To: design office
Subject: kick-off, tandem rotor heavy-lift drone

Operators who supply radio masts, mountain huts and survey camps want a battery-driven tandem rotor heavy-lift drone that two people can bring in a van. They rig their own cargo under it, and no two rig alike. We plan 60 a year.

It must lift 25 kg. The customers' slings end in steel rings up to 12 mm thick. A box 300 mm high and 1.0 m long must be able to stand under the aircraft while it is rigged. The load must stay on if power fails, and must come free within 1 s of the command.

We want an hour's flight with 15 kg, at a cruise of about 90 km/h. Hover at full load may draw 5.9 kW. The batteries must suit the 44.4 V chargers that the operators own, and one person must be able to change them in the field without tools.

Landing pads are 4.5 m long. Packed for the road, no piece may be longer than 1.9 m. The empty mass, batteries included, may not exceed 32 kg. It must take a 4 g landing at full load, even if only two feet touch first. It works outdoors in rain and sun, from -10 to 40 °C.

A remote stop must cut the drive to both rotors without relying on the flight processor, while the flight controls stay alive. The ground crew needs a lock-out of its own.

The works cost should stay under 18,000 euros with batteries, and all special tooling together under 25,000 euros.

We are a machining and sheet-metal shop. We have no laminating room, and two people do all the assembly.

# The design

**What the pad and the power budget leave for rotors**

I allow 25 kg for the empty aircraft at first. The parts as I list them come nearer 29.0 kg, an estimate until we weigh one, so I size for 54 kg in the air. The pad is 4.5 m long. Two 1,900 mm discs on masts 2,100 mm apart take 4.0 m and pass 200 mm clear of each other. Their area is 5.67 m². The ideal hover power is (530 N)^1.5 / √(2 × 1.225 × 5.67) = 3.3 kW, so the 5.9 kW budget asks for 55% overall efficiency. Discs of 1.5 m would raise the ideal power by 27%.

Larger discs that overlap are the real alternative. At 2.3 m on the same masts they fill 4.4 m of pad and need 17% less ideal power. But then the blades must be timed to each other by a shaft through the whole fuselage, with a coupling wherever it comes apart for the van. I keep the discs apart and give each rotor its own motor and batteries.

The aircraft splits into two rotor modules and a spine. The spine section is the longest piece, at 1.69 m.

**Turning a rotor at 1,210 rpm**

At that speed the tips run at 120 m/s. I estimate 19 N m per mast in hover and rate the drive at 24 N m, with 30 at peak. A direct motor of the same type would need about eight times the torque, and so roughly eight times the 0.88 kg: 7 kg an end, which the mass limit can't bear. One gear stage, 17 to 135 teeth at module 1, gives 7.94:1. The motor then delivers about 3 N m at 9,600 rpm, or 3.0 kW against its 4 kW steady rating. Pinion and wheel are hobbed and case-hardened 16MnCr5, running in fluid grease. The milled 6061 deck is both the pan of the gear case and the motor's mount, so one piece sets the 76 mm centre distance.

A sprag clutch in the wheel lets the rotor run on when the motor stops. One for a 17 mm seat is rated at 30 N m, exactly my peak, so it would have no margin there, and a slip would drop one end of the aircraft. I take the next larger size, 20 mm in the bore and rated at 50 N m, or 1.67 times the peak. It is wider and taller, so the mast's seat and the wheel hub are sized to it, and the lips that shut it in are only 1 mm thick, which keeps it within the height of the gear case.

Two rotors can't roll the aircraft by speed alone, so each has a swashplate on three standard servos. A 0.22 kg blade with its centre of mass near 0.52 m pulls 0.22 × 126.7² × 0.52 = 1.8 kN, or about 2 kN with its grip. The grip's thrust bearing holds 13 kN static. Each spindle flaps on an 8 mm pin in two needle bearings, with 1.2 kN on each against 3.9 static. The mast, 15 mm across, is 42CrMo4; hub and grips are 7075.

Carbon blades would need moulds and a laminating room. I rout them from spruce, with 7075 cheeks at the root and a tungsten bar in the nose against flutter.

**A spine that must not ring at 20.2 Hz**

The rotors shake the frame 20.2 times a second, and their three blades 60.5 times. A drawn 6061 tube, 80 mm across with a 1 mm wall, weighs 1.1 kg but is too limber. A wall of over 3 mm would treble its stiffness and add more than 2 kg. Two tapered S355 strips, bonded inside at crown and keel, bring nearly the same in the vertical direction for 0.95 kg. I estimate the first vertical bending at 23 Hz with 25 kg on the hooks, and higher with less.

Each module's walls are laser-cut 7075 sheet, 1.2 mm thick, with bent lips and milled ribs. They are light, and they are my main doubt: see the check.

**Letting go of four rings at once**

A solenoid latch for each ring means four circuits, and one that sticks tips the load. I put two hooks on each of two rotating rails, and one servo turns both rails through a crank and two links. Shut, each hook closes against a keeper, so a 12 mm ring can't jump out. If one hook took all 245 N, its arm would see about 120 MPa, against some 500 at yield for 7075.

At 25 kg each rail carries 2 × 61 N × 22 mm = 2.7 N m. The crank stands 8° past dead centre, so the load presses a link onto a stop pin and needs no power to stay. To open, the servo overcomes about 0.7 N m with 3 available, and turns 122° at 600°/s.

**Legs and skin**

Four splayed legs stand beyond the masts, so the cargo space stays open. A 4 g landing on two feet puts 54 × 9.81 × 4 / 2 = 1.06 kN on a leg, 197 mm out from its socket, or 238 mm if it comes on the foot's outer edge. With a 1.2 mm wall and a section modulus of 910 mm³, that edge would bring the leg to about 280 MPa, against some 275 at yield for 6061-T6. I make the wall 1.7 mm: the modulus is then 1,210 mm³ and the stress about 210 MPa, a margin of 1.3, for 0.19 kg on all four legs. The 3 mm foot plate is weaker. Its edge stands 30 mm past the lug, so even its whole width would see 1,060 × 30 / (92 × 3² / 6) = 230 MPa, and beside the narrow lug it goes beyond yield. The legs' section is extruded to a streamlined shape, since the die is cheap and the legs stand in the cruise wind.

The canopies decide the tooling budget. Injection moulds for halves 700 mm long would swallow it at 120 pairs a year. I form them from ABS over simple tools and trim them on the router. Trays, ducts and cradles are printed in ASA, with no tooling at all.

**Power, leads and the stop**

Each module has two 44.4 V, 14 Ah packs, 2.49 kWh in all. Hover draws 5,900 / 2 / 44.4 = 66 A an end. The leads run through a solid-state switch and a duct past the turning motor to a 200 A controller in the nose, where a scoop brings air. The rear module's scoop faces aft, so its cooling is to be tested. A third pack per end would add 6 kg and bring the aircraft to 35.0 kg, so I stop at two.

The switch is enabled by a latch. The radio clears it by its own wire, past the processor, while the servos are fed from ahead of the switch. For the ground crew, taking a screw-locked plug off the spine opens both enable loops. Boards lie under a hood with grommets. One cable through the spine links the modules.

**Putting it together, taking it apart**

The gearbox is built on the bench and lowered between the walls, held by six screws. Swashplate and head follow from above, trays from below. The hooks, their servo and linkage all stay on the spine, so nothing there is reset in the field. Each spine end slides into a slit ring up to a collar and takes four M4 screws. The canopy's right half has to come off first, another three screws: a slower job than I'd like. Batteries sit under side lids with two hand knobs each and are changed with the canopy on.

**Check against the brief**

The model that follows doesn't have the retuned walls and spine yet, and can't be released without them.

- Payload 25 kg, 12 mm rings: the rings fit the 14.5 mm between the hanger's eye and keeper, and the hooks are strong enough; the whole lift is to be tested.
- Box under the aircraft: met. The open hooks clear the floor by 384 mm against 300, and the feet leave 2.16 m for its 1.0 m length.
- Load held without power, free in 1 s: held by the crank; the turn takes about 0.2 s unloaded, to be tested under load.
- One hour with 15 kg: missed. I estimate 34 minutes of cruise with 25 kg and 60 empty, so a little over 40 with 15 kg. Will that do for the buyer? A third pack per end would bring it only to about 55, and break the limits on empty mass and hover power.
- Cruise of 90 km/h: to be tested. 5.9 kW in hover: the estimate is at the limit even before the walls and spine are retuned, to be tested.
- 44.4 V batteries, changed without tools: met.
- Pad: met, 4.0 m. Packed length: met, 1.69 m against 1.9.
- Empty mass: estimated at 29.0 kg against 32 before the walls and spine are retuned, to be weighed.
- 4 g landing on two feet: missed at the foot plates, which must be thicker. By the sum above the legs stay below yield, even if the load comes on a foot's outer edge; sockets, bonds and thin walls are to be tested. The legs are rigid and absorb little, so sink speed needs care: the speed that brings 4 g has to be worked out.
- Rain, sun and temperature: to be tested.
- Remote stop and lock-out: provided, to be tested.
- Cost and tooling: not costed. Stock tube, sheet, spruce, printed parts, formed canopies and standard servos serve them.
- 60 a year: the processes suit it; the assembly hours for two people aren't worked out. Hardening, extruding, forming plastic and printing aren't machining or sheet-metal work, and hobbing needs a machine of its own, so their suppliers are still to be settled.

The weak spot is vibration, and keeping clear of 20.2 Hz is missed. I estimate the walls' sideways mode at only 14 to 15 Hz and other modes close to 20, among them vertical bending with 25 kg locked rigidly to the hooks, all uncertain by a fifth or more. The walls and the spine's strips must be resized until every calculated mode clears 20.2 Hz by more than that uncertainty. The modes near 60.5 Hz are still to be calculated, and must clear it too. The mass that this adds must be saved elsewhere, since hover at 54 kg already takes the whole 5.9 kW. A ground vibration test comes before first flight. The swashplate also can't use full lift and full fore-and-aft tilt together, because its guide slot is too short for both. The slot lets the pin sink 15 mm from its middle place and rise 17, so the autopilot limits lift and tilt together to 14 mm either way at the pin. Whether that leaves enough tilt to cruise with 25 kg isn't shown; if a trim sum says no, the guide needs a longer slot.

design.py (build123d, millimetres) builds the pieces and their assembly, and ends with product, the parts list, where each made piece names the folder of its shop programs. Part 1 of 4:

FILE: design.py
import math
from collections import defaultdict
from functools import cache

from build123d import *


# Frame pieces have their origin on the spine's axis: x across, z up. In a module, y runs from the mast toward the spine.
MAST_Y, SPINE_Z = 1050, 469
PLATE_T = 8  # ribs, clamps and hangers

SPINE_D, SPINE_WALL = 80, 1
# Steel stiffeners in the spine's crown and keel bring its first bending mode to an estimated 13% above the rotors' 20.2 Hz with 25 kg on the hooks, and higher with less. That is within the estimate's error, so they are still to be resized. Rows of y and half width
STIFFENER_T, STIFFENER_ROWS = 2, [(15, 18), (60, 13), (380, 13), (700, 2.5)]
STIFFENER_BOND = 0.5  # elastic structural polyurethane, 35 MPa in shear modulus, held to this thickness by glass beads
SPINE_R = SPINE_D / 2
BAND_R, EAR_X, EAR_SCREW_X, EAR_T, BAND_GAP = 45, 56, 51.5, 6.5, 0.5
HANGER_Y, SADDLE_Y, RING_Y = 264, 485, 226
JOURNAL_D, JOURNAL_L, SLEEVE_COLLAR, SLEEVE_L, SLEEVE_WEB, PANEL_T, PANEL_SCREW = 76, 14, 3, 35, 3, 1.5, 30.5  # the spine's turned ends
SLEEVE_Y, SPINE_END = RING_Y + PLATE_T / 2 - JOURNAL_L, RING_Y + PLATE_T / 2 + SLEEVE_COLLAR
RAIL, RAIL_D, RAIL_WALL, RAIL_END = (106, -50), 22, 0.8, 455
BUSH_D, BUSH_FLANGE_D, BUSH_FLANGE_T, BUSH_BARB = 26, 30, 3, (0.35, 1.5)
HOOK_T, HOOK_EYE_D, HOOK_SEAT, HOOK_OPEN, KEEPER = 5, 30, [(-34, -7.5), (-7, -11.5)], 60, (-32, -5.2)  # from the rail's axis; the hooks stand shut behind the rails
HOOK_STEP = HANGER_Y - PLATE_T / 2 - BUSH_FLANGE_T - HOOK_T / 2 - 0.2
RELEASE_Y, CRANK_Z, CRANK_R, CRANK_LOCK, CRANK_OPEN, LEVER = -533, -62, 14, 8, 122, (20, 75)  # shut, the crank stands 8 degrees past dead centre
LINK_T, LINK_W, LINK_PIN, STOP_PIN, MOUNT_T, MOUNT_L, MOUNT_SCREWS = 3, 6, (5, 4), (5, 26), 5, 29, (-112, -68)
ANTENNA, ANTENNA_Z, ANTENNA_SCREWS, ANTENNA_FOOT, ANTENNA_WAY = (70, 105, 13), 47, (54, 48), (28, 45, 33), 14  # a foot's angle, radius and y
PORT_ANGLE, PORT_D, PORT_SCREW_Y, BEZEL_R, PORT_NUT_ROOM, PORT_NUT_R = -30, 12, 35, 42, 17, 40.2
ARMING_ANGLE, HOOK_LEAD_ANGLE = 180, -60  # the arming plug sits between the two rotor discs, on the far side
LOCK_ANGLE, LOCK_R = 45, 48  # a screw that keys the spine to each module

# Module frame
FRAME_X, SIDE_T = 41, 1.2
SIDE_SLOPE, SIDE_NOTCH = ((68, 19), (232, -28)), (453, -36)  # the top edge falls from the gear case to the spine ring, and is cut down from there to the inner rib
LIP_R, LIP_W, LIP_Y = 5, 12, ((74, 212), (237, 448))
WALL_X = FRAME_X + SIDE_T
STEM_SCREW_Z = (-61, -33)
FRAME_SCREW_L, LOCK_WASHER = 10, (8, 0.8)  # a captive conical washer gives the spring that the thin plate's grip lacks
RIB_Y, RIB_SCREW_Z, RIB_WEB, RIB_RIM = (-50, 460), (-88, -29), 1, 2
BAY_Y = sum(RIB_Y) / 2
CRADLE_Y, CRADLE_SCREW_Z = (-24, BAY_Y, 424), (-105, -96)
LID_KNEE, LID_SLOPE, LID_RUN, LID_T, LID_L = (79, 17), 46, 82, 0.5, 524
LID_EDGE_X, LID_BEND_R, KNOB_S, LID_SCREW_S, LID_RIB_STEP, LID_LIFT = 44, 3, 40, (20, 62), 243, 1.5
STRIP_S, STRIP_SLOPE, STRIP_W, STRIP_T = 78, 57, 30, 0.5
STRIP_RIB_S, STRIP_CRADLE_S, STRIP_BLOCK, STRIP_BLOCK_Y = (10, 23), (12, 24), (22, 22, 7), 402
SLOT_Y, SLOT_L, LID_SLOT_S, LID_SLOT_W, BELLY_SLOT_X = 17, 14, (8, 74), 6, (47, 76)  # pairs of slots round the middle of each bay
TUBE, TUBE_D, TUBE_WALL, TUBE_Y, TUBE_CAP_D, TUBE_CAP_L = (114, -84), 25, 0.5, (-89, 486), 32, 12
TUBE_CAP_BORE, TUBE_SCREW = 21, (60, 19, 4.5)  # angle, radius and place of the seat of the screw that locks a cap
BELLY_X, BELLY_Z, BELLY_SLOPE, BELLY_RUN, BELLY_T, BELLY_L, BELLY_BEND_R, BELLY_SCREW_X = 65, -111, 21, 40, 0.5, 490, 3, 59
GROMMET, LEAD_GROMMET, TWIN_GROMMET, GROMMET_PANEL = (5, 8, 12, 1.8), (2.5, 4, 6.5, 1.2), (3, 5, 8, 1.2), 1.2  # bore, hole, flange and its thickness
FOAM_T, FOAM_GAP, PAD, LID_PAD = 6, 4, (28, 44, 12), (24, 8, 4)  # the pack lies in foam that is squeezed by a quarter to a third
PACK, PACK_X, PACK_Z, PACK_LIFT, STRAP, STRAP_Y = (46, 492, 56), 48.5, -89, 51, (20, 1), 110
PACK_Y = BAY_Y - PACK[1] / 2
PACK_PLUG, PACK_PLUG_AT, PACK_PLUG_ENDS, PACK_PLUG_SCREWS = (22, 11), (14, -10), (-18, 24), 16  # in the side plate, above the pack
DUCT_Y, DUCT_Z, DUCT_DEPTH, DUCT_WALL, DUCT_SCREWS = (-106, -47), (-56, -39.5), 6.4, 1.6, [(-58, -61), (-58, -34.5)]
STRUT_Y, STRUT_Z = -114, (-77, -29)
TRAY_H, TRAY_FLOOR, TRAY_RIM, TRAY_RAIL = 8, 2, 2, 9
NOSE_TRAY, NOSE_TRAY_L, NOSE_TRAY_SCREWS = (-181, -69), 110, (-9, 45)
NOSE_RIM_H, NOSE_RIB = 20, 3  # deep rims and ribs carry the overhung controller and aerial
MAIN_TRAY, MAIN_TRAY_L, MAIN_TRAY_SCREWS = (90, -85), 212, (-96, 96)
ESC, ESC_SCREWS, SWITCH, SWITCH_Y, SWITCH_SCREWS = (52, 84, 32), (42, 94), (48, 52, 26), -72, (60, 36)
BOARD, BOARD_RADIUS, BOARD_SCREWS, POWER_Y, PILOT_Y, DAMPER_H = (62, 66, 1.6), 3, (52, 56), -2, 68, 6
SINK, SINK_Y, SINK_PAD, PAD_SQUEEZE = (60, 46, 1.5), POWER_Y, (58, 44, 1), 0.15  # under the power board, between its plugs' legs
FINS, FIN, FIN_PITCH, FIN_Y, SINK_LEDGE = 8, (1.2, 36, 20), 7, 1, 3  # they reach through the tray's floor into the cooling air, behind the rangefinder
SINK_Z = TRAY_H - SINK_PAD[2] + PAD_SQUEEZE - SINK[2]
PILOT_PLUGS = {"servo 1": (-26, -15), "servo 2": (-26, 0), "servo 3": (-26, 15), "power": (-14, -28), "pickup": (0, -28), "controller": (12, -28), "ranger": (26, -17),
               "radio": (26, -4), "switch": (26, 13), "spine": (-4, 27)}
POWER_PLUGS = {"in": (0, -28), "out": (8, 27)}
RANGER, RANGER_Y, RADIO, RADIO_Y, AERIAL, AERIAL_Y, TONGUE_T, SOCKET_D = (35, 21, 14), -30, (30, 40, 11), 50, (10, 100), -76, 3, 16
LANE_X, TRAY_WAYS = 35, (38, 80)  # lanes beside the boards, and their holes for leads, air and draining
HOOD_Y, HOOD_H, HOOD_WALL, HOOD_POST, HOOD_POST_D = (-42.5, 105.5), 51, 1.2, (35.5, 22), 6.6  # over both boards, from the tray's middle and underside
HOOD_FRONT_WAYS, HOOD_SPINE_WAY = {"in": (0, 28), "switch": (16, 29.5), "controller": (26, 43.8)}, (-1, 83)

# Legs: s runs up the leg from the floor
LEG_X, LEG_Y, LEG_SPLAY, LEG_S, LEG_SCREW_S, TONGUE_S = 293, -88, 29, (21, 457), (424, 446), 410
LEG_HALF, LEG_NOSE, LEG_TAIL, SOCKET_FLANGE = 11.5, 13, 51, 6
CELL = (9.8, 5.5, 4.4, 11.8)  # half sizes of the cross that a tongue fills in the leg
LEG_CUTS = [[(24, 21), (LEG_TAIL, 48)], [(13, 457), (LEG_TAIL, 394)]]
FOOT_T, FOOT_SCREW_Y, FOOT_SCREW_X, LUG_S = 3, 5.5, -2, 37

CANOPY_WALL, CANOPY_SEAM, CANOPY_MID, CANOPY_FULL, CANOPY_BASE = 1, 0.3, -24, (2.55, 2.25), 4
CANOPY_ROWS = [(-357, 4, -28, -20), (-350, 12, -40, -13), (-338, 22, -56, -3), (-318, 35, -75, 13), (-293, 49, -90, 34), (-260, 64, -104, 60), (-215, 77, -115, 93),
               (-165, 84, -120, 122), (-110, 87, -121, 143), (-55, 86, -120, 156), (0, 84, -117, 162), (55, 81, -113, 160), (110, 77, -109, 148), (170, 70, -102, 126),
               (230, 61, -94, 100), (290, 52, -84, 71), (350, 42, -72, 40)]
SCOOP_ROWS = [(-323, 29, 28), (-288, 61, 39), (-250, 90, 45), (-205, 114, 47), (-160, 132, 47), (-115, 144, 47), (-70, 150, 47)]  # y, top and half width at its foot
SCOOP_HALF, SCOOP_DEPTH, SCOOP_MOUTH = 22, 45, (-330, 19)
COLLAR_ROWS, COLLAR_TOP = [(105, 62, 103), (195, 48, 85)], 183  # z, half width, half length
VENT, VENT_R, VENT_SLOT = [(52, 88, 114), (64, 88, 72), (52, 162, 94)], 3, (93, 80, 106)  # centres of the floor's corners; y and ends of its slot
VENT_APEX = (10, 99, 75)  # where its walls would meet
CANOPY_SEATS = [(76, -189, -30), (39, RING_Y, 71)]
CANOPY_SHOULDER, CANOPY_HEAD, CANOPY_THREAD = 5.5, (8.5, 2.4), 8  # a shoulder screw to the sizes of DIN 923 is tight on metal, and only locates the plastic
CHIN, CHIN_BLOCK, INSERT = (9, -142), (30, 12, -110), (4, 4)  # screw; width, length and top of the block; its inserts
CANOPY_CUT, ROUTER_R = [(-123, -135), (-112, -49), (-58, 20), (275, 20), (345, 47), (380, 47), (380, -135)], 12

# Gearbox
MODULE, PINION_TEETH, WHEEL_TEETH, SHIFT, BACKLASH = 1, 17, 135, 0.3, (0.06, 0.08)  # at the rated torque 200 MPa in the roots and 880 on the flanks
MOTOR_Y = -MODULE * (PINION_TEETH + WHEEL_TEETH) / 2
MOTOR_D, MOTOR_L, MOTOR_SHAFT, MOTOR_PCD, MOTOR_PILOT = 62, 74, 8, 44, (24, 2)
DECK_Z, DECK_T, DECK_FLOOR, DECK_RIB, DECK_LUG, DECK_FOOT = 10, 11, 4, 3, (13, 8), 2.5
DECK_SCREWS = [(MOTOR_Y, DECK_Z + DECK_LUG[1] / 2), *[(y, DECK_Z + DECK_LUG[1] / 2 - DECK_FOOT) for y in (0, 52)]]  # under the pan they lie lower, where a tap's chuck clears its floor
CASE_R, CASE_LOBE_R, CASE_WALL, CASE_SCREW_R, CASE_BOSS_D, CASE_DOWEL_ANGLES = 69.5, 13, 1.5, 74, 8, (30, 210)
WHEEL_Z, WHEEL_T, WHEEL_WEB, WHEEL_RIM, WHEEL_FILLET, WHEEL_SPOKE, PINION_T, PINION_HUB = 24, 8, 4, 63, 0.8, 7, 10, (15, 7)
WHEEL_HUB, WHEEL_FLANGE, WHEEL_LIP, WHEEL_SCREW_R, CLUTCH_Z = 54, (71, 4), (41, 1), 31.5, 1
CLUTCH, MAST_BEARING, PINION_BEARING, SHAFT_SEAL = (20, 47, 14), (15, 28, 7), (8, 19, 6), (8, 22, 7)
PICKUP_ANGLE, PICKUP_Z, PICKUP_LUG, PICKUP_L, MAGNET = 40, 56, (12, 17), 24, (3, 2)
INNER_KEY, OUTER_KEY, KEYWAY_DEPTHS = (14, 6, 4), (12, 3, 3), (1.6, 1.5)  # DIN 6885 keys for the keyways of a CSK20PP
BASE_Z, BASE_T, SPIDER_Z, SPIDER_T = 41, 8, 97.5, 10
TOWER_POST_D, POST_SEAT, POST_PLAY = 8, 2, 0.03  # the posts stand in bored seats, which line up the bearings
MAST_D, MAST_BORE, MAST_COLLAR_D, MAST_BODY_D, MAST_Z = 15, 11, 23, 16.9, (13.5, 210.5)  # the collar is coned below, clear of the lower bearing's outer ring
MAST_PLAY, MAST_FLOAT = 0.03, 0.2  # off the journals; above the lower bearing, so that the tower's height loads neither

# Each servo has its own frame: u outward
SERVO, SERVO_EARS, SERVO_HOLES, SERVO_AXIS, SERVO_DOWN, SERVO_EAR_T = (40, 20, 36.7), 54, (48, 10), 10, 26.7, 2.5
SPLINE_D, SPLINE_ROOT, SPLINE_TEETH, SPLINE_Z = 5.9, 5.3, 25, (11.6, 17.5)  # the standard 25T servo spline
HORN, HORN_Z = 18, (13.5, 17.5)
SERVO_ANGLES, SERVO_U, SERVO_Z, LUG_T, TOWER_POST = (60, 180, 300), 22, 87, (10, 20), (40, 15.5)
SWASH_Z, SWASH_PLATE_Z, SWASH_BALL_Z, SWASH_BEARING, SWASH_SPHERE = 147, (-17, -9.5), -13, (30, 37, 4), (22, 26, 9, 12)
RING_D, RING_Z, RING_BALL_R, PITCH_LINK_ANGLE, DRIVE_ANGLES = 54, (-4, 4.5), 32, 60, (30, 210)
SNAP_RING, RETAINER_T, RETAINER_SCREWS = (29, 32, 1.05), 1.5, [(21.5, angle) for angle in (0, 120, 240)]
GUIDE_Y, GUIDE, GUIDE_PIN, GUIDE_SCREW_X = 54, (18, 74, 5), (43, 50), 5
BALL_D, BALL_SEAT, BALL_HEAD, LINK_L = 7, 5, 4, 17

# Rotor head: x runs out along a blade from the mast
ROTOR_Z, ROTOR_R, BLADE_ANGLES = 209, 950, (0, 120, 240)
HUB_R, HUB_HALF, HUB_CORNER, HUB_T, NECK_D, NECK_FLATS, NECK_Z, CROSS_BOLT_Z = 33.5, 18.5, 5.5, 24, 26, 23, -34, -22
DRIVE_PIVOT, DRIVE_ARM, DRIVE_LINK, KNUCKLE_D = (20, -28), 20, 32, 7
SPINDLE_D, SPINDLE_X, SPINDLE_EYE, SPINDLE_NOSE = 10, (11.5, 79), 16, 7.9
FLAP_X, FLAP_NEEDLES, FLAP_NEEDLES_Y = 19, (8, 12, 10), 8.3  # each of a pair takes 1.2 kN of pull and drive, against 3.9 static
FLAP_PIN, FLAP_SHIM, CIRCLIP = (8, 42, 4), (14, 0.5), (7.6, 0.9, 0.8)  # diameter, length and bore; a DIN 988 shim; groove, its width and the ring of a DIN 471 circlip
CORD, CORD_X, STOP_RING = 5, (25, 31), (14.8, 4.8)  # an O-ring springs the flap; the steel ring beyond it is shut in on the spindle by the grip
MOUTH_D, MOUTH_RISE, FLAP = 18.5, 0.4, (-5.7, 8.7)  # the ring stops on the hub's mouth, which is bored high: 5.7 degrees up and 8.7 down from the full load's coning
GRIP_X, GRIP_D, GRIP_WEB = (36, 113), (25, 35), (64.2, 66.5)
NEEDLES, NEEDLES_X, THRUST, SPINDLE_WASHER = (10, 14, 10), (36.2, 54), (7.94, 19.05, 3.6), (18, 2)  # 13 kN static against a pull of 2
END_FLOAT = 0.1
SPINDLE_STUD_X = GRIP_WEB[1] + THRUST[2] + END_FLOAT
BOND = 0.025  # play of a seat that is filled with retaining compound
FORK_X, FORK_HALF, FORK_PLAY, BOLT_X, BOLT_D, BOLT_SEAT, BOLT_RECESS, FORK_BUSH = 81, 13, 0.1, 101, 6, 13.5, 18, (9, 13, 1)
ARM_SEAT, ARM_FOOT, ARM_END, ARM_SCREW_X, ARM_PIN_X, PITCH_BALL = 11, 5, 56, 52, 47.5, (FLAP_X, 29)  # the ball lies on the flap axis, so flap changes no pitch in either rotor
ROOT_T, ROOT_R, BLADE_BUSH_D, FOLD = 14, 19, 9, (-107, 112)
CHEEK_T, CHEEK_R, CHEEK_END = 1, 16.5, (150, 11)
GLUE_LINE = 0.1
WOOD_T = ROOT_T - 2 * (CHEEK_T + GLUE_LINE)
BALANCE, BALANCE_AT = (150, 6, 3), (780, 11.5, -2.05)  # a weight in the leading edge keeps the blade from fluttering up to 1,600 rpm
# x, leading edge, chord, thickness, thickness of the trailing edge, camber
BLADE_ROWS = [(80, 19, 38, 19, 12, 0), (126, 19, 38, 19, 12, 0), (240, 18, 65, 9.5, 0.8, 1), (860, 18, 65, 7.5, 0.8, 1), (910, 13, 54, 5.5, 0.8, 0.8), (ROTOR_R, -2, 28, 2.5, 0.8, 0.4)]
CAP_D, CAP_H, CAP_T, CAP_TOP, CAP_POST_D = 164, 18, 0.6, 45, 24

PITCH = {3: 0.5, 4: 0.7, 5: 0.8, 6: 1}
CLEAR = {3: 3.4, 4: 4.5, 5: 5.5}
PILOT, PILOT_DEPTH = 2.2, 10  # for tapping screws of 2.9
UP, DOWN, RIGHT, LEFT, AFT, FORE = (0, 0, 1), (0, 0, -1), (1, 0, 0), (-1, 0, 0), (0, 1, 0), (0, -1, 0)
FROM_BASE = (Align.CENTER, Align.CENTER, Align.MIN)


def polar(r, angle, origin=(0, 0)):
    return origin[0] + r * math.cos(math.radians(angle)), origin[1] + r * math.sin(math.radians(angle))


def on_lid(s, out=0):
    """A point s down the lid's slope, and out from its underside."""
    return polar(out, 90 - LID_SLOPE, polar(s, -LID_SLOPE, LID_KNEE))


def on_strip(s, out=0):
    """A point s down the side strip, and out from its inner face."""
    return polar(out, STRIP_SLOPE - 90, polar(s, STRIP_SLOPE - 180, on_lid(STRIP_S)))


def on_leg(s, out=0):
    """A point s up the leg's axis, and out from it."""
    return polar(out, LEG_SPLAY, polar(s, 90 + LEG_SPLAY, (LEG_X, -SPINE_Z)))


LID_OUT, STRIP_OUT = polar(1, 90 - LID_SLOPE), polar(1, STRIP_SLOPE - 90)


def corners(width, length, y=0):
    return [(sx * width / 2, y + sy * length / 2) for sx in (-1, 1) for sy in (-1, 1)]


def both_sides(points):
    """The closed outline whose right half is given."""
    return [*points, *[(-x, y) for x, y in reversed(points) if x]]


def outline(points, radius=0, plane=Plane.XY):
    with BuildSketch(plane) as sketch:
        Polygon(*points, align=None)
        if radius:
            fillet(sketch.vertices(), radius)
    return sketch.sketch


def hollow_corners(sketch):
    """The corners of a sketch that a cutter leaves round."""
    found = []
    for face in sketch.faces():
        ends = [(edge @ t, (edge % t) * (1 - 2 * t)) for edge in face.edges() for t in (0, 1)]
        for vertex in face.vertices():
            between = sum((way for point, way in ends if (point - vertex.center()).length < 0.001), Vector())
            if between.length > 0.2 and not face.is_inside(vertex.center() + between.normalized() * 0.05):
                found.append(vertex)
    return found


def round_hollows(radius):
    """Fills what a cutter of this radius can't reach in the current sketch."""
    offset(amount=radius)
    offset(amount=-radius)


def drill(at, along, d, depth, kind="plain", blind=False, lead=0):
    """A hole from at, with a chamfer of lead at its mouth. kind: plain, flat (flat floor), ream, bore, tap or sink (for a countersunk screw)."""
    r, profile = d / 2, [(0, -1), (d / 2 + lead, -1)]
    if lead:
        profile += [(r + lead, 0), (r, lead)]
    profile.append((r, depth + (0 if blind or kind in ("flat", "bore") else 0.8)))
    if blind and kind == "tap":
        r, depth = (d - PITCH[d]) / 2, depth + 2 * PITCH[d]
        profile += [(r, profile[-1][1]), (r, depth)]
    profile.append((0, profile[-1][1] + (0.6 * r if blind else 0)))
    place = Plane(at, z_dir=along)
    revolve(outline(profile, plane=Plane(at, x_dir=place.x_dir, z_dir=-place.y_dir)), Axis(at, along), mode=Mode.SUBTRACT)


def turned(*profile):
    """Revolves points (radius, z) about z."""
    revolve(outline(profile, plane=Plane.XZ), Axis.Z)


def rod(d, start, end, edge=0.3):
    """The profile of a plain round with broken edges."""
    return [(0, start), (d / 2 - edge, start), (d / 2, start + edge), (d / 2, end - edge), (d / 2 - edge, end), (0, end)]


def inward(way):
    return -way[0], -way[1], 0


# ---------------------------------------------------------------- canopy

def canopy_section(y, half, bottom, top):
    """Half of a full oval, from under the parting. It leans in by 2 degrees there, as draft."""
    points = []
    for angle in (-90, -80, -66, -50, -33, -16, 0, 14, 29, 45, 60, 72, 82, 90):
        power, high = (CANOPY_FULL[0], top - CANOPY_MID) if angle > 0 else (CANOPY_FULL[1], CANOPY_MID - bottom)
        across, up = polar(1, angle)
        size = (abs(across) ** power + abs(up) ** power) ** (-1 / power)
        points.append((across * size * (half + CANOPY_BASE) - CANOPY_BASE, y, CANOPY_MID + up * size * (high - 0.035 * across * size * half)))
    return Face(Wire([Edge.make_spline(points, parameters=list(range(len(points)))), Edge.make_line(points[-1], points[0])]))


def slope_of(rows, k, column):
    before, after = rows[max(k - 1, 0)], rows[min(k + 1, len(rows) - 1)]
    return (after[column] - before[column]) / (after[0] - before[0])


@cache
def canopy_body(wall):
    """The right half as it is formed: its outside, or with a wall the tool inside it."""
    rows = [(y, *(size + way * wall * math.hypot(1, slope_of(CANOPY_ROWS, k, i + 1)) for i, (size, way) in enumerate(zip(sizes, (-1, 1, -1)))))
            for k, (y, *sizes) in enumerate(CANOPY_ROWS)]
    y, half, bottom, top = CANOPY_ROWS[0]
    rows[0] = (y + wall, half - wall / 2, bottom + wall / 2, top - wall / 2)
    scoop = []
    for k, (y, top, foot) in enumerate(SCOOP_ROWS):
        slope, back = slope_of(SCOOP_ROWS, k, 1), wall * (k == 0)
        top, half = top + back * slope - wall * math.hypot(1, slope), SCOOP_HALF - wall * 0.6
        points = [(-CANOPY_BASE, top + 1), (half, top - 1), (foot - wall * 0.6, top - SCOOP_DEPTH), (-CANOPY_BASE, top - SCOOP_DEPTH - 2)]
        scoop.append(Face(Wire.make_polygon([(x, y + back, z) for x, z in points])))
    with BuildPart() as vent:
        mouth = [Vector(corner) * 1.7 - Vector(VENT_APEX) * 0.7 for corner in VENT]
        loft([Face(Wire.make_polygon(points)) for points in (VENT, mouth)])
        offset(amount=VENT_R + wall)
    with BuildPart() as body:
        loft([canopy_section(*row) for row in rows])
        loft(scoop)
        for z, half, length in COLLAR_ROWS:
            with BuildSketch(Plane.XY.offset(z)):
                Ellipse(half - wall, length - wall)
        loft()
        add(vent.part, mode=Mode.SUBTRACT)
        for x, y, z in CANOPY_SEATS:
            with Locations(Plane((x - wall, y, z), z_dir=RIGHT)):
                Cone(5.5 + 0.5 * wall, 19.5 + 0.5 * wall, 20, align=FROM_BASE, mode=Mode.SUBTRACT)
        if not wall:
            skin = body.faces().filter_by(GeomType.BSPLINE).sort_by(SortBy.AREA)[-1]
            fillet([edge for rim in skin.inner_wires() for edge in rim.edges()], 1.5 * CANOPY_WALL)
        split(bisect_by=Plane.YZ.offset(-2 if wall else CANOPY_SEAM / 2), keep=Keep.TOP)
    return body.part


@cache
def canopy_openings():
    """What the router cuts away, seen from the side: the room of legs and bays, the scoop's mouth and the vent's slot."""
    with BuildSketch() as openings:
        add(outline(CANOPY_CUT, ROUTER_R))
        with Locations(SCOOP_MOUTH):
            SlotCenterToCenter(14, 10.2)
        with Locations((VENT_SLOT[0], sum(VENT_SLOT[1:]) / 2)):
            SlotCenterToCenter(VENT_SLOT[2] - VENT_SLOT[1], 10.2, rotation=90)
    return openings.sketch


@cache
def chin_seat(side=1):
    """The skin under a half's chin screw."""
    point, normal = canopy_body(0).find_intersection_points(Axis((*CHIN, -SPINE_Z), UP))[0]
    return Plane((side * point.X, point.Y, point.Z), z_dir=(side * normal.X, normal.Y, normal.Z))


def make_canopy_right():
    with BuildPart() as canopy:
        add(canopy_body(0))
        add(canopy_body(CANOPY_WALL), mode=Mode.SUBTRACT)
        split(bisect_by=Plane.XY.offset(COLLAR_TOP), keep=Keep.BOTTOM)
        extrude(Plane.YZ * canopy_openings(), 100, both=True, mode=Mode.SUBTRACT)
        for seat in CANOPY_SEATS:
            drill(seat, LEFT, CANOPY_SHOULDER + 0.5, CANOPY_WALL)
        drill(chin_seat().origin, -chin_seat().z_dir, CLEAR[3], CANOPY_WALL)
    return canopy.part


def make_canopy_left():
    return mirror(make_canopy_right(), Plane.YZ)


def make_chin_block():
    """Ties the canopy's halves together, as the third fixing of each."""
    (width, length, top), (d, depth) = CHIN_BLOCK, INSERT
    with BuildPart() as block:
        with Locations((0, CHIN[1], top)):
            Box(width / 2, length, 20, align=(Align.MIN, Align.CENTER, Align.MAX))
        add(Pos(0, 0, 0.04) * canopy_body(CANOPY_WALL), mode=Mode.INTERSECT)
        drill(chin_seat().origin, -chin_seat().z_dir, d, CANOPY_WALL + depth + 2, "flat")
        mirror(about=Plane.YZ)
    return block.part


# ---------------------------------------------------------------- blades and cap

def blade_point(row, s, side):
    """A point of the NACA four-digit section, from the leading edge (s = 0) to the trailing edge (1), on the upper (1) or lower side."""
    x, nose, chord, thick, tail, camber = row
    c = s * s
    half = 5 * thick * (0.2969 * s - 0.126 * c - 0.3516 * c ** 2 + 0.2843 * c ** 3 - 0.1036 * c ** 4) + c * tail / 2
    return x, nose - chord * c, 4 * camber * c * (1 - c) + side * half


def blade_section(row):
    points = [blade_point(row, abs(k) / 12, math.copysign(1, k)) for k in range(-12, 13)]
    return Face(Wire([Edge.make_spline(points, parameters=list(range(25))), Edge.make_line(points[-1], points[0])]))


BALANCE_FLOOR = BALANCE_AT[2] + BALANCE[2] + 0.05


def make_blade_ccw():
    """Matched in threes by weight and balance point."""
    with BuildPart() as blade:
        loft([blade_section(row) for row in BLADE_ROWS], ruled=True)
        with BuildSketch():
            with Locations((BOLT_X, 0)):
                Circle(ROOT_R - 0.3)
                Rectangle(ROTOR_R, 120, align=(Align.MIN, Align.CENTER))
        extrude(amount=WOOD_T / 2, both=True, mode=Mode.INTERSECT)
        with BuildSketch(Plane.XY.offset(BALANCE_FLOOR)), Locations(BALANCE_AT[:2]):
            SlotCenterToCenter(BALANCE[0], BALANCE[1] + 0.2)
        extrude(amount=-WOOD_T, mode=Mode.SUBTRACT)
        drill((BOLT_X, 0, WOOD_T / 2), DOWN, BLADE_BUSH_D, WOOD_T)
    return blade.part


def make_blade_cw():
    return mirror(make_blade_ccw(), Plane.XZ)


def make_blade_cheek():
    """A pair is bonded on between gauge plates, so that the root fits its fork."""
    x, r = CHEEK_END
    with BuildPart() as cheek:
        with BuildSketch():
            with Locations((BOLT_X, 0)):
                Circle(CHEEK_R)
            with Locations((x, 0)):
                Circle(r)
            lean = math.degrees(math.acos((CHEEK_R - r) / (x - BOLT_X)))
            Polygon(polar(CHEEK_R, -lean, (BOLT_X, 0)), polar(r, -lean, (x, 0)), polar(r, lean, (x, 0)), polar(CHEEK_R, lean, (BOLT_X, 0)), align=None)
        extrude(amount=CHEEK_T / 2, both=True)
        drill((BOLT_X, 0, CHEEK_T / 2), DOWN, BLADE_BUSH_D, CHEEK_T, "ream")
    return cheek.part


def cap_profile(under):
    """Flat under the screw, then an arc to the rim: 13 points along the arc, from its start to its end."""
    flat, rim = CAP_POST_D / 2, CAP_D / 2
    radius = ((rim - flat) ** 2 + CAP_H ** 2) / (2 * CAP_H)
    turn = math.degrees(math.asin((rim - flat) / radius))
    return [polar(radius - under, 90 - turn * k / 12, (flat, -radius)) for k in range(13)]


def make_hub_cap():
    outer, inner = cap_profile(0), cap_profile(CAP_T)
    with BuildPart() as cap:
        with BuildSketch(Plane.XZ):
            with BuildLine():
                ThreePointArc(*outer[::6])
                ThreePointArc(*inner[::6])
                Line(outer[-1], inner[-1])
                Polyline(outer[0], (CLEAR[5] / 2, 0), (CLEAR[5] / 2, -CAP_T), inner[0])
            make_face()
        revolve(axis=Axis.Z)
    return cap.part


# ---------------------------------------------------------------- battery bays

def folded(points, radius, thickness):
    """The section of a sheet that is bent over these points, and lies to their left."""
    with BuildLine() as line:
        FilletPolyline(*points, radius=radius)
    with BuildSketch() as section:
        for edge in line.edges():
            if edge.geom_type == GeomType.LINE:
                a, b = sorted((edge @ 0, edge @ 1), key=lambda p: p.X * math.copysign(1, points[-1][0] - points[0][0]))
                out = (b - a).normalized().rotate(Axis.Z, 90) * thickness
                add(Face(Wire.make_polygon([a, b, b + out, a + out])))
            else:
                outer = [edge.arc_center + (edge @ t - edge.arc_center) * (1 + thickness / radius) for t in (0, 0.5, 1)]
                add(Face(Wire([edge, Edge.make_line(edge @ 1, outer[2]), Edge.make_three_point_arc(*outer), Edge.make_line(outer[0], edge @ 0)])))
    return section.sketch


def lid_holes():
    """Down the slope, along the bay, diameter."""
    return [(KNOB_S, y - BAY_Y, CLEAR[5]) for y in RIB_Y] + [(s, k * LID_RIB_STEP, CLEAR[3]) for s in LID_SCREW_S for k in (-1, 0, 1)]


def make_lid():
    with BuildPart() as lid:
        extrude(folded([(LID_EDGE_X, LID_KNEE[1]), LID_KNEE, on_lid(LID_RUN)], LID_BEND_R, LID_T), LID_L / 2, both=True)
        for s, z, d in lid_holes():
            drill((*on_lid(s, LID_T), z), inward(LID_OUT), d, LID_T)
        with BuildSketch(*[Plane((*on_lid(s), z), x_dir=UP, z_dir=(*LID_OUT, 0)) for s in LID_SLOT_S for z in (-SLOT_Y, SLOT_Y)]):
            SlotOverall(SLOT_L, LID_SLOT_W)
        extrude(amount=2 * LID_T, both=True, mode=Mode.SUBTRACT)
    return lid.part


def belly_holes():
    """Across, along the bay, diameter: screws, the rangefinder's window and vents."""
    return [(sx * BELLY_SCREW_X, y - BAY_Y, CLEAR[3]) for sx in (-1, 1) for y in CRADLE_Y] + [(0, MAIN_TRAY[0] + RANGER_Y - BAY_Y, 30)] + [(0, y, 60) for y in (60, 130, 200)]


def make_belly_pan():
    edge = polar(BELLY_RUN, BELLY_SLOPE, (BELLY_X, BELLY_Z))
    with BuildPart() as pan:
        extrude(folded(both_sides([edge, (BELLY_X, BELLY_Z)]), BELLY_BEND_R, BELLY_T), BELLY_L / 2, both=True)
        for x, y, d in belly_holes():
            drill((x, BELLY_Z, -y), FORE, d, BELLY_T)
        with BuildSketch(Plane.XZ.offset(-BELLY_Z)), Locations(*corners(sum(BELLY_SLOT_X), 2 * SLOT_Y)):
            RectangleRounded(BELLY_SLOT_X[1] - BELLY_SLOT_X[0], SLOT_L, 3)
        extrude(amount=10, both=True, mode=Mode.SUBTRACT)
    return pan.part


STRIP_SCREWS = {"rib": [(s, RIB_Y[0]) for s in STRIP_RIB_S], "cradle": [(s, y) for s in STRIP_CRADLE_S for y in (*CRADLE_Y[1:], STRIP_BLOCK_Y)]}


def make_side_strip():
    with BuildPart() as strip:
        with BuildSketch():
            with Locations((STRIP_W / 2 + 0.5, BAY_Y)):
                RectangleRounded(STRIP_W - 1, LID_L - 4, 1.5)
            with Locations(*sum(STRIP_SCREWS.values(), [])):
                Circle(CLEAR[3] / 2, mode=Mode.SUBTRACT)
        extrude(amount=STRIP_T / 2, both=True)
    return strip.part


def tube(d, wall, length):
    Cylinder(d / 2, length)
    Cylinder(d / 2 - wall, length, mode=Mode.SUBTRACT)


def make_bay_tube():
    with BuildPart() as guard:
        tube(TUBE_D, TUBE_WALL, TUBE_Y[1] - TUBE_Y[0])
    return guard.part


def make_tube_cap():
    """An open ring over the tube's edge, with its screw along x."""
    _, seat, z = TUBE_SCREW
    with BuildPart() as cap:
        turned(*rod(TUBE_CAP_D, -2, TUBE_CAP_L - 2, 1.5))
        with BuildSketch(Plane.XY.offset(-2)):
            add(outline([(0, -3.5), (seat, -3.5), (seat, 3.5), (0, 3.5)], 0.8))
        extrude(amount=TUBE_CAP_L - 1.5)
        drill((0, 0, TUBE_CAP_L - 2), DOWN, TUBE_D + 0.3, TUBE_CAP_L - 2, "flat", lead=0.4)
        drill((0, 0, -2), UP, TUBE_CAP_BORE, 2, lead=0.5)
        drill((seat, 0, z), LEFT, PILOT, seat - TUBE_D / 2)
    return cap.part


def end_rib(rail):
    """Closes a bay; the inner one carries the end of the rail."""
    face = PLATE_T / 2
    edge = [(WALL_X, -95), (TUBE[0] - 4, -95), on_strip(STRIP_W + 8), on_lid(STRIP_S), on_lid(2), (LID_KNEE[0] - 2, LID_KNEE[1]), (WALL_X, LID_KNEE[1])]
    with BuildPart() as rib:
        with BuildSketch() as section:
            Polygon(*edge, align=None)
            with Locations(TUBE):
                Circle(TUBE_D / 2 + 2.5)
            fillet(hollow_corners(section), 3.2)
        extrude(amount=face, both=True)
        with BuildSketch(mode=Mode.PRIVATE) as pocket:
            Polygon(*edge, align=None)
            offset(amount=-RIB_RIM, kind=Kind.INTERSECTION)
            for place, d in [(TUBE, TUBE_D), (RAIL, BUSH_D)][:1 + rail]:
                with Locations(place):
                    Circle(d / 2 + 2.5, mode=Mode.SUBTRACT)
            bosses = [(on_lid(KNOB_S), LID_OUT, 11, 9), *[((WALL_X, z), (-1, 0), 10, 8) for z in RIB_SCREW_Z], *[(on_strip(s), STRIP_OUT, 6.5, 6) for s in STRIP_RIB_S if not rail]]
            for mouth, out, depth, width in bosses:
                SlotCenterPoint(mouth, Vector(mouth) - Vector(out) * depth, width, mode=Mode.SUBTRACT)
            offset(amount=-3.2)
            offset(amount=3.2)
        for side in (1, -1):
            extrude(Pos(0, 0, side * face) * pocket.sketch, face - RIB_WEB / 2, dir=(0, 0, -side), mode=Mode.SUBTRACT)
        drill((*TUBE, face), DOWN, TUBE_D + 0.1, PLATE_T, "bore", lead=0.3)
        if rail:
            drill((*RAIL, face), DOWN, BUSH_D, PLATE_T, "bore", lead=0.3)
        else:
            for s in STRIP_RIB_S:
                drill((*on_strip(s), 0), inward(STRIP_OUT), 3, 6.5, "tap", blind=True)
        drill((*on_lid(KNOB_S), 0), inward(LID_OUT), 5, 11, "tap", blind=True)
        for z in RIB_SCREW_Z:
            drill((WALL_X, z, 0), RIGHT, 4, 10, "tap", blind=True)
    return rib.part


def make_outer_rib():
    return end_rib(rail=False)


def make_inner_rib():
    return end_rib(rail=True)


# ---------------------------------------------------------------- legs

def make_leg():
    """A streamlined hollow section; two lips inside it key the tongues."""
    with BuildPart() as leg:
        with BuildSketch(Plane.XY.offset(LEG_S[0])):
            add(leg_section())
        extrude(amount=LEG_S[1] - LEG_S[0])
        for (y0, z0), (y1, z1) in LEG_CUTS:
            extrude(outline([(y0, z0), (y1, z1), (y1, z0)], plane=Plane.YZ), LEG_HALF, both=True, mode=Mode.SUBTRACT)
        for s in LEG_SCREW_S:
            drill((0, -LEG_NOSE, s), AFT, CLEAR[4], LEG_NOSE - CELL[3])
    return leg.part


def leg_section():
    a, b, c, d = CELL
    with BuildSketch() as section:
        add(outline(both_sides([(5, -LEG_NOSE), (LEG_HALF, -6), (LEG_HALF, 12), (1, LEG_TAIL)]), 0.8))
        add(outline(both_sides([(c, -d), (a, -b), (a, b), (a - 2, b), (a - 2, b + 1.2), (a, b + 1.2), (a, d), (1.3, 45)]), 0.1), mode=Mode.SUBTRACT)
    return section.sketch


def tongue(body, root, tip, either_way):
    """A body with a tongue that is bonded into the leg, 0.1 clear all round, with a cutter's relief beside its root. A rib fills the leg's nose."""
    a, b, c, thick = (size - 0.1 for size in CELL)
    extrude(outline([on_leg(root, -a), on_leg(root, a), on_leg(tip, a), on_leg(tip, -a)]), b, both=True)
    with BuildSketch() as cheeks:
        add(body)
        add(outline([on_leg(root, -c), on_leg(root, c), on_leg(tip, c), on_leg(tip, -c)]))
        with Locations(*[on_leg(root, side * (c + 1.7)) for side in (1, -1)]):
            Circle(1.7, mode=Mode.SUBTRACT)
    extrude(cheeks.sketch, thick, both=either_way)
    extrude(body, b, both=True)


def make_leg_socket_right():
    half, thick, top = CELL[0] - 0.1, CELL[3] - 0.1, LEG_S[1]
    low, high, reach, face = STRUT_Z[0] - 7, STRUT_Z[1] + 7, LEG_Y - STRUT_Y, WALL_X + SOCKET_FLANGE
    with BuildPart() as socket:
        with BuildSketch(mode=Mode.PRIVATE) as body:
            Polygon((WALL_X, low), (face, low), (face, -66), on_leg(top + 6, -half), on_leg(top, -half), on_leg(top, half), on_leg(top + 22, half), (face, high), (WALL_X, high), align=None)
            fillet(hollow_corners(body), 5.2)
            add(outline([(face, -60), (71, -62), (64, -48), (face, -31)], 5.3), mode=Mode.SUBTRACT)
        tongue(body.sketch, top, TONGUE_S, either_way=False)
        extrude(outline([(WALL_X, low), (face, low), (face, high), (WALL_X, high)]), reach + 7)
        for s in LEG_SCREW_S:
            drill((*on_leg(s), thick), DOWN, 4, 12, "tap", blind=True)
        for z in STRUT_Z:
            drill((face, z, reach), LEFT, CLEAR[5], SOCKET_FLANGE)
    return socket.part


def make_leg_socket_left():
    return mirror(make_leg_socket_right(), Plane.YZ)


def make_leg_tie():
    x, _ = on_leg(LEG_SCREW_S[0])
    with BuildPart() as tie:
        with BuildSketch() as strap:
            Rectangle(2 * x, 3.5)
            with Locations((x, 0), (-x, 0)):
                Circle(5.5)
            fillet(hollow_corners(strap), 6)
            with Locations((x, 0), (-x, 0)):
                Circle(CLEAR[4] / 2, mode=Mode.SUBTRACT)
        extrude(amount=2)
    return tie.part


def make_foot_lug():
    half, lean = CELL[0] - 0.1, math.radians(LEG_SPLAY)
    sole = [(FOOT_T - out * math.sin(lean)) / math.cos(lean) for out in (-half, half)]
    with BuildPart() as lug:
        tongue(outline([on_leg(sole[0], -half), on_leg(sole[1], half), on_leg(LEG_S[0], half), on_leg(LEG_S[0], -half)]), LEG_S[0], LUG_S, either_way=True)
        drill((*on_leg(LUG_S), 0), (*polar(1, LEG_SPLAY - 90), 0), 8, LUG_S - 18, blind=True)
        for z in (-FOOT_SCREW_Y, FOOT_SCREW_Y):
            drill((LEG_X + FOOT_SCREW_X, FOOT_T - SPINE_Z, z), AFT, 4, 8.5, "tap", blind=True)
    return lug.part


def make_foot_plate():
    with BuildPart() as plate:
        with BuildSketch():
            add(outline(both_sides([(26, -32), (43, 8), (16, 60)]), 14))
        extrude(amount=FOOT_T)
        for y in (-FOOT_SCREW_Y, FOOT_SCREW_Y):
            drill((0, y, 0), UP, CLEAR[4], FOOT_T, "sink", lead=2.25)
    return plate.part


# ---------------------------------------------------------------- spine and cargo rack

def round_spine(angle, r, y):
    x, z = polar(r, angle)
    return x, y, z


ANTENNA_FEET = [(angle, way * ANTENNA_FOOT[2]) for angle in (ANTENNA_FOOT[0], 180 - ANTENNA_FOOT[0]) for way in (-1, 1)]
MOUNT_SCREW_Z, HOOK_LEAD_Y = -MOUNT_L + 8, RELEASE_Y + MOUNT_L + 20


def make_spine_tube():
    with BuildPart() as spine:
        for r, mode in ((SPINE_R, Mode.ADD), (SPINE_R - SPINE_WALL, Mode.SUBTRACT)):
            Cylinder(r, 2 * (MAST_Y - SPINE_END), rotation=(90, 0, 0), mode=mode)
        holes = [(90, 0, ANTENNA_WAY), (HOOK_LEAD_ANGLE, HOOK_LEAD_Y, GROMMET[1]), *[(angle, y, PILOT) for angle, y in ANTENNA_FEET]]
        holes += [(angle, RELEASE_Y - MOUNT_SCREW_Z, PILOT) for angle in MOUNT_SCREWS]
        for angle, d in ((PORT_ANGLE, PORT_D + 0.2), (ARMING_ANGLE, PORT_NUT_ROOM)):
            holes += [(angle, 0, d), (angle, -PORT_SCREW_Y, PILOT), (angle, PORT_SCREW_Y, PILOT)]
        for angle, y, d in holes:
            drill(round_spine(angle, SPINE_R, y), round_spine(angle, -1, 0), d, SPINE_WALL + 1)
    return spine.part


STIFFENER_R = SPINE_R - SPINE_WALL - STIFFENER_BOND
STIFFENER_EDGE = [(-y, half) for y, half in STIFFENER_ROWS[::-1]] + STIFFENER_ROWS


def stiffener_layer(outer, thick):
    with BuildPart() as layer:
        for y, half in STIFFENER_EDGE:
            spread = math.degrees(half / (STIFFENER_R - STIFFENER_T / 2))
            with BuildSketch(Plane.XZ.offset(y)):
                Polygon(*both_sides([polar(STIFFENER_R - STIFFENER_T - 2, 90 - spread), polar(SPINE_R + 8, 90 - spread)]), align=None)
        loft(ruled=True)
        for r, mode in ((outer, Mode.INTERSECT), (outer - thick, Mode.SUBTRACT)):
            Cylinder(r, 2 * MAST_Y, rotation=(90, 0, 0), mode=mode)
        drill((0, 0, outer), DOWN, ANTENNA_WAY + 1, thick + 1)
    return layer.part


def make_spine_stiffener():
    """Its long tapers lead the load in through the bond."""
    return stiffener_layer(STIFFENER_R, STIFFENER_T)


def make_stiffener_bond():
    """The cured elastic line on the stiffener's back; it lets the tube grow past the steel in the sun."""
    return stiffener_layer(STIFFENER_R + STIFFENER_BOND, STIFFENER_BOND)


CRANK_FACE = SPLINE_Z[1]
LEVER_Z = -RELEASE_Y + CRANK_FACE - HOOK_T / 2


def make_payload_rail():
    with BuildPart() as rail:
        tube(RAIL_D, RAIL_WALL, 2 * (MAST_Y - RAIL_END))
        for z in (-HOOK_STEP, HOOK_STEP, LEVER_Z):
            drill((RAIL_D / 2, 0, z), LEFT, 3, RAIL_D)
    return rail.part


def make_clamp_band():
    with BuildPart() as band:
        with BuildSketch() as section:
            Circle(BAND_R)
            Rectangle(2 * EAR_X, 2 * (BAND_GAP + EAR_T))
            split(bisect_by=Plane.XZ.offset(-BAND_GAP), keep=Keep.BOTTOM)
            fillet(hollow_corners(section), 3.2)
            Circle(SPINE_R, mode=Mode.SUBTRACT)
        extrude(amount=PLATE_T / 2, both=True)
        for x in (-EAR_SCREW_X, EAR_SCREW_X):
            drill((x, BAND_GAP + EAR_T, 0), FORE, CLEAR[4], EAR_T)
    return band.part

def make_rail_hanger():
    """Two fingers stand out from one face as keepers: the hooks shut against their ends."""
    x, z = RAIL
    with BuildPart() as hanger:
        with BuildSketch(mode=Mode.PRIVATE) as keepers:
            for side in (1, -1):
                SlotCenterPoint((side * (x + KEEPER[0]), z + KEEPER[1] + 9), (side * (x + KEEPER[0]), z + KEEPER[1]), 4)
        with BuildSketch() as truss:
            Polygon(*both_sides([(0, -43), (18, -40), (51, -51), (87, -32), (x - 8, z), (x + 6, z + 10), (89, -25), (EAR_X, -3), (EAR_X, 0)]), align=None)
            Circle(BAND_R)
            with Locations((x, z), (-x, z)):
                Circle(BUSH_D / 2 + 2.5)
            add(keepers.sketch)
            split(bisect_by=Plane.XZ)
            fillet(hollow_corners(truss), 3.2)
            for window in ([(53.5, -6.5), (83, -28.5), (53.5, -45.5)], [(50, -11), (50, -47), (25, -38.5), (38, -26)]):
                for side in (1, -1):
                    add(outline([(side * u, v) for u, v in window[::side]], 2.6), mode=Mode.SUBTRACT)
            Circle(SPINE_R, mode=Mode.SUBTRACT)
        extrude(amount=PLATE_T / 2, both=True)
        with BuildSketch(mode=Mode.PRIVATE) as thin:
            with Locations((0, -37)):
                Rectangle(2 * 88, 48)
            Circle(BAND_R, mode=Mode.SUBTRACT)
            fillet([v for v in thin.vertices() if abs(v.X) < 50], 3.2)
        for side in (1, -1):
            extrude(Pos(0, 0, side * PLATE_T / 2) * thin.sketch, 2, dir=(0, 0, -side), mode=Mode.SUBTRACT)
        extrude(keepers.sketch, HANGER_Y - HOOK_STEP + HOOK_T / 2, dir=UP)
        for side in (1, -1):
            drill((side * x, z, PLATE_T / 2), DOWN, BUSH_D, PLATE_T, "bore", lead=0.3)
            drill((side * EAR_SCREW_X, 0, 0), FORE, 4, 7, "tap", blind=True)
    return hanger.part


def make_antenna_saddle():
    """It comes off with the receiver after four screws; the plug passes through its bush."""
    angle, reach, y = ANTENNA_FOOT
    foot = [((reach - z * math.sin(math.radians(angle))) / math.cos(math.radians(angle)), z) for z in (16.5, ANTENNA_Z - 1)]
    with BuildPart() as saddle:
        with BuildSketch(Plane.XY.offset(ANTENNA_Z)):
            RectangleRounded(64, 80, 8)
            with Locations(*corners(*ANTENNA_SCREWS)):
                Circle(CLEAR[3] / 2, mode=Mode.SUBTRACT)
        extrude(amount=-3)
        for way in (-1, 1):
            extrude(outline(both_sides(foot), plane=Plane.XZ.offset(way * y)), 4.5, both=True)
        Cylinder(SPINE_R, 100, rotation=(90, 0, 0), mode=Mode.SUBTRACT)
        turned(*rod(ANTENNA_WAY - 0.6, SPINE_R - 5, ANTENNA_Z - 1))  # bushes the cable's hole in the spine
        drill((0, 0, ANTENNA_Z), DOWN, ANTENNA_WAY - 4, ANTENNA_Z - SPINE_R + 5)
        for angle, y in ANTENNA_FEET:
            drill(round_spine(angle, reach, y), round_spine(angle, -1, 0), CLEAR[3], reach - SPINE_R)
    return saddle.part


def make_service_bezel():
    with BuildPart() as bezel:
        with BuildSketch(Plane.XY.offset(BEZEL_R)):
            RectangleRounded(20, 2 * PORT_SCREW_Y + 12, 4)
            Circle(PORT_D / 2 + 0.1, mode=Mode.SUBTRACT)
            with Locations((0, -PORT_SCREW_Y), (0, PORT_SCREW_Y)):
                Circle(CLEAR[3] / 2, mode=Mode.SUBTRACT)
        extrude(amount=-5)
        Cylinder(SPINE_R, 100, rotation=(90, 0, 0), mode=Mode.SUBTRACT)
        Cylinder(PORT_NUT_ROOM / 2, PORT_NUT_R, align=FROM_BASE, mode=Mode.SUBTRACT)  # a flat seat for a socket's nut
    return bezel.part


def fork_slot():
    """Seen from the side; its mouth is flared for the blade."""
    end, half = GRIP_X[1], (ROOT_T + FORK_PLAY) / 2
    with BuildSketch() as slot:
        SlotCenterPoint((end, 0), (FORK_X, 0), 2 * half)
        Polygon((end - 2, -half), (end + 2, -half - 1.6), (end + 2, half + 1.6), (end - 2, half), align=None)
    return slot.sketch


def make_grip():
    """Two needle bearings are pressed in from the root; the thrust bearing lies on the web's outer face."""
    (root, end), (barrel, fork) = GRIP_X, GRIP_D
    with BuildPart() as grip:
        revolve(outline(GRIP_PROFILE), Axis.X)
        for side in (1, -1):
            with Locations((root, side * FORK_HALF, 0)):
                Box(end, 10, fork, align=(Align.MIN, Align.MIN if side > 0 else Align.MAX, Align.CENTER), mode=Mode.SUBTRACT)
        with Locations((ARM_END, ARM_SEAT, 0)):
            Box(ARM_END, 5, barrel, align=(Align.MAX, Align.MIN, Align.CENTER), mode=Mode.SUBTRACT)
        extrude(Plane.XZ * fork_slot(), fork, both=True, mode=Mode.SUBTRACT)
        drill((end, 0, 0), LEFT, THRUST[1] + 0.15, end - GRIP_WEB[1], "bore")
        drill((root, 0, 0), RIGHT, NEEDLES[1] - 0.03, GRIP_WEB[0] - root, "bore", lead=0.4)
        drill((GRIP_WEB[1], 0, 0), LEFT, 8.5, GRIP_WEB[1] - GRIP_WEB[0])
        drill((ARM_SCREW_X, ARM_SEAT, 0), FORE, 4, 4.5, "tap")
        drill((ARM_PIN_X, ARM_SEAT, 0), FORE, 2.48, 4.5, "ream")
        for side in (1, -1):
            drill((BOLT_X, 0, side * fork / 2), (0, 0, -side), BOLT_RECESS, fork / 2 - BOLT_SEAT, "flat")
        drill((BOLT_X, 0, BOLT_SEAT), DOWN, FORK_BUSH[0], 2 * BOLT_SEAT, "ream")
    return grip.part


GRIP_PROFILE = [(GRIP_X[0], 0), (GRIP_X[0], GRIP_D[0] / 2 - 0.5), (GRIP_X[0] + 0.5, GRIP_D[0] / 2), (70, GRIP_D[0] / 2), (96, GRIP_D[1] / 2), (108, GRIP_D[1] / 2), (GRIP_X[1], 14.5), (GRIP_X[1], 0)]


def make_rail_bush():
    """It snaps into its eye, as acetal shrinks in the cold."""
    r, flange, neck, (barb, lead) = BUSH_D / 2 + 0.02, BUSH_FLANGE_D / 2, -PLATE_T - 0.1, BUSH_BARB
    with BuildPart() as bush:
        turned((0, neck - lead), (r - 0.3, neck - lead), (r + barb, neck - 0.3), (r + barb, neck), (r, neck), (r, 0),
               (flange, 0), (flange, BUSH_FLANGE_T - 0.5), (flange - 0.5, BUSH_FLANGE_T), (0, BUSH_FLANGE_T))
        drill((0, 0, BUSH_FLANGE_T), DOWN, RAIL_D + 0.2, BUSH_FLANGE_T - neck + lead, "bore", lead=0.5)
    return bush.part


def rail_arm(shape):
    """A plate with an eye that is pinned across the rail."""
    with BuildSketch() as plan:
        add(shape)
        Circle(HOOK_EYE_D / 2)
        fillet(hollow_corners(plan), 2)
        Circle(RAIL_D / 2 + 0.1, mode=Mode.SUBTRACT)
    extrude(plan.sketch, HOOK_T / 2, both=True)
    drill((HOOK_EYE_D / 2, 0, 0), LEFT, 2.98, HOOK_EYE_D, "ream")


def make_cargo_hook():
    """Shut, it locks a sling's ring of up to 12 in between its eye and the keeper. It swings down to open, so the load helps."""
    (x, y), root = HOOK_SEAT
    with BuildPart() as hook:
        rail_arm(outline([(x, y), (x, y - 4), (-12, -17), (2, -14), (0, -5), root], 1))
    return hook.part


def make_rail_lever():
    reach, angle = LEVER
    with BuildPart() as lever:
        with BuildSketch(mode=Mode.PRIVATE) as arm:
            SlotCenterPoint(polar(reach / 2, angle), polar(reach, angle), 10)
        rail_arm(arm.sketch)
        drill((*polar(reach, angle), HOOK_T / 2), DOWN, 4, HOOK_T, "tap")
    return lever.part


SPLINE_PLAY = 0.04


def spline_points(play=0):
    """One tooth points along x."""
    return [polar((SPLINE_D, SPLINE_ROOT)[k % 2] / 2 + play, 180 * k / SPLINE_TEETH) for k in range(2 * SPLINE_TEETH)]


def lever_pin(side=1):
    x, z = polar(*LEVER, RAIL)
    return Vector(side * x, z)


def crank_pin(side=1):
    """Shut; the crank opens anticlockwise."""
    axis = Vector(0, CRANK_Z)
    return axis + (lever_pin(side) - axis).normalized().rotate(Axis.Z, -CRANK_LOCK) * CRANK_R


def make_release_crank():
    """Broached for the servo's 25T spline. The load presses it past dead centre, until a link lies on the stop pin."""
    pins = [crank_pin(side) - Vector(0, CRANK_Z) for side in (1, -1)]
    with BuildPart() as crank:
        with BuildSketch() as plan:
            Circle(7)
            for pin in pins:
                SlotCenterPoint(pin / 2, pin, 9)
            fillet(hollow_corners(plan), 2)
        extrude(amount=-HOOK_T)
        drill((0, 0, 0), DOWN, SPLINE_ROOT, HOOK_T)
        extrude(outline(spline_points(SPLINE_PLAY)), HOOK_T, both=True, mode=Mode.SUBTRACT)
        for pin in pins:
            drill(pin, DOWN, 4, HOOK_T, "tap")
    return crank.part


def make_release_link():
    length = (lever_pin() - crank_pin()).length
    with BuildPart() as link:
        with BuildSketch() as plan:
            Rectangle(length, LINK_W, align=(Align.MIN, Align.CENTER))
            with Locations((0, 0), (length, 0)):
                Circle(5)
            fillet(hollow_corners(plan), 3)
        extrude(amount=LINK_T)
        for x in (0, length):
            drill((x, 0, LINK_T), DOWN, LINK_PIN[0], LINK_T, "ream")
    return link.part


def stop_pin():
    along = (lever_pin() - crank_pin()).normalized()
    return crank_pin() + along * 9 + along.rotate(Axis.Z, -90) * (LINK_W + STOP_PIN[0]) / 2


def servo_holes():
    return [(SERVO_AXIS - SERVO[0] / 2 + x, y) for x, y in corners(*SERVO_HOLES)]


def make_servo_bracket():
    """Holds the hook servo under the spine."""
    low, edge = CRANK_Z - 13.5, SPINE_R + 3
    with BuildPart() as bracket:
        with BuildSketch() as plate:
            Polygon((-38, low), (19, low), (29, CRANK_Z - 3), (29, CRANK_Z + 6), polar(edge, -55), (0, 0), polar(edge, -125), (-38, CRANK_Z + 10), align=None)
            with Locations((SERVO_AXIS - SERVO[0] / 2, CRANK_Z)):
                RectangleRounded(SERVO[0] + 0.8, SERVO[1] + 0.8, 1.6, mode=Mode.SUBTRACT)
        extrude(amount=-MOUNT_T)
        with BuildSketch():
            Circle(edge)
            Polygon((0, 0), polar(2 * edge, -125), polar(2 * edge, -55), align=None, mode=Mode.INTERSECT)
        extrude(amount=-MOUNT_L)
        Cylinder(SPINE_R + 0.05, 2 * MOUNT_L, mode=Mode.SUBTRACT)
        for x, y in servo_holes():
            drill((x, CRANK_Z + y, 0), DOWN, 3, MOUNT_T, "tap")
        drill(stop_pin(), DOWN, STOP_PIN[0] - 0.02, MOUNT_T, "ream")
        for angle in MOUNT_SCREWS:
            drill((*polar(edge, angle), MOUNT_SCREW_Z), inward(polar(1, angle)), CLEAR[3], edge - SPINE_R)
    return bracket.part


def make_rail_plug():
    """Bonded into the rail's end, it leads the rail into the module's bush."""
    with BuildPart() as plug:
        r = RAIL_D / 2 - RAIL_WALL - 0.1
        turned((0, -7), (r - 0.5, -7), (r, -6.5), (r, 0), (RAIL_D / 2, 0), (RAIL_D / 2, 1), (8, 6), (0, 6))
        drill((0, 0, -7), UP, 17, 9, "flat")
    return plug.part


def make_spine_sleeve():
    """Bonded into the drawn tube with room for its tolerance. Its nose finds the module's ring, and its collar stops on it."""
    r, plug, collar = JOURNAL_D / 2, SPINE_R - SPINE_WALL - 0.3, JOURNAL_L + SLEEVE_COLLAR
    with BuildPart() as sleeve:
        turned((0, 0), (r - 2, 0), (r, 3.5), (r, JOURNAL_L), (SPINE_R, JOURNAL_L), (SPINE_R, collar), (plug, collar), (plug, SLEEVE_L - 1), (plug - 0.6, SLEEVE_L), (0, SLEEVE_L))
        drill((0, 0, SLEEVE_L), DOWN, JOURNAL_D - 3, SLEEVE_L - SLEEVE_WEB, "bore")
        drill((0, 0, SLEEVE_WEB), DOWN, 50, SLEEVE_WEB, "flat")
        drill((r, 0, RING_Y - SLEEVE_Y), LEFT, CLEAR[4], 1.5)
        for y in (-PANEL_SCREW, PANEL_SCREW):
            drill((0, y, 0), UP, 3, SLEEVE_WEB, "tap")
    return sleeve.part


def make_link_panel():
    """Carries the link's socket."""
    with BuildPart() as panel:
        with BuildSketch():
            SlotOverall(2 * PANEL_SCREW + 9, SOCKET_D + 8, rotation=90)
            Circle(SOCKET_D / 2 + 0.25, mode=Mode.SUBTRACT)
            with Locations((0, -PANEL_SCREW), (0, PANEL_SCREW)):
                Circle(CLEAR[3] / 2, mode=Mode.SUBTRACT)
        extrude(amount=-PANEL_T)
    return panel.part


# ---------------------------------------------------------------- module frame

def side_plate_holes():
    """By the kind of piece they hold: y and z."""
    trays = [(y + dy, z + TRAY_H / 2) for (y, z), row in ((NOSE_TRAY, NOSE_TRAY_SCREWS), (MAIN_TRAY, MAIN_TRAY_SCREWS)) for dy in row]
    return {"rib": [(y, z) for y in RIB_Y for z in RIB_SCREW_Z], "post": [CANOPY_SEATS[0][1:]], "strut": [(STRUT_Y, z) for z in STRUT_Z], "tray": trays,
            "cradle": [(y, z) for y in CRADLE_Y for z in CRADLE_SCREW_Z], "duct": DUCT_SCREWS, "plug": [(PACK_PLUG_AT[0] + way * PACK_PLUG_SCREWS, PACK_PLUG_AT[1]) for way in (-1, 1)],
            "deck": DECK_SCREWS, "stem": [(y, z) for y in (RING_Y, SADDLE_Y) for z in STEM_SCREW_Z]}
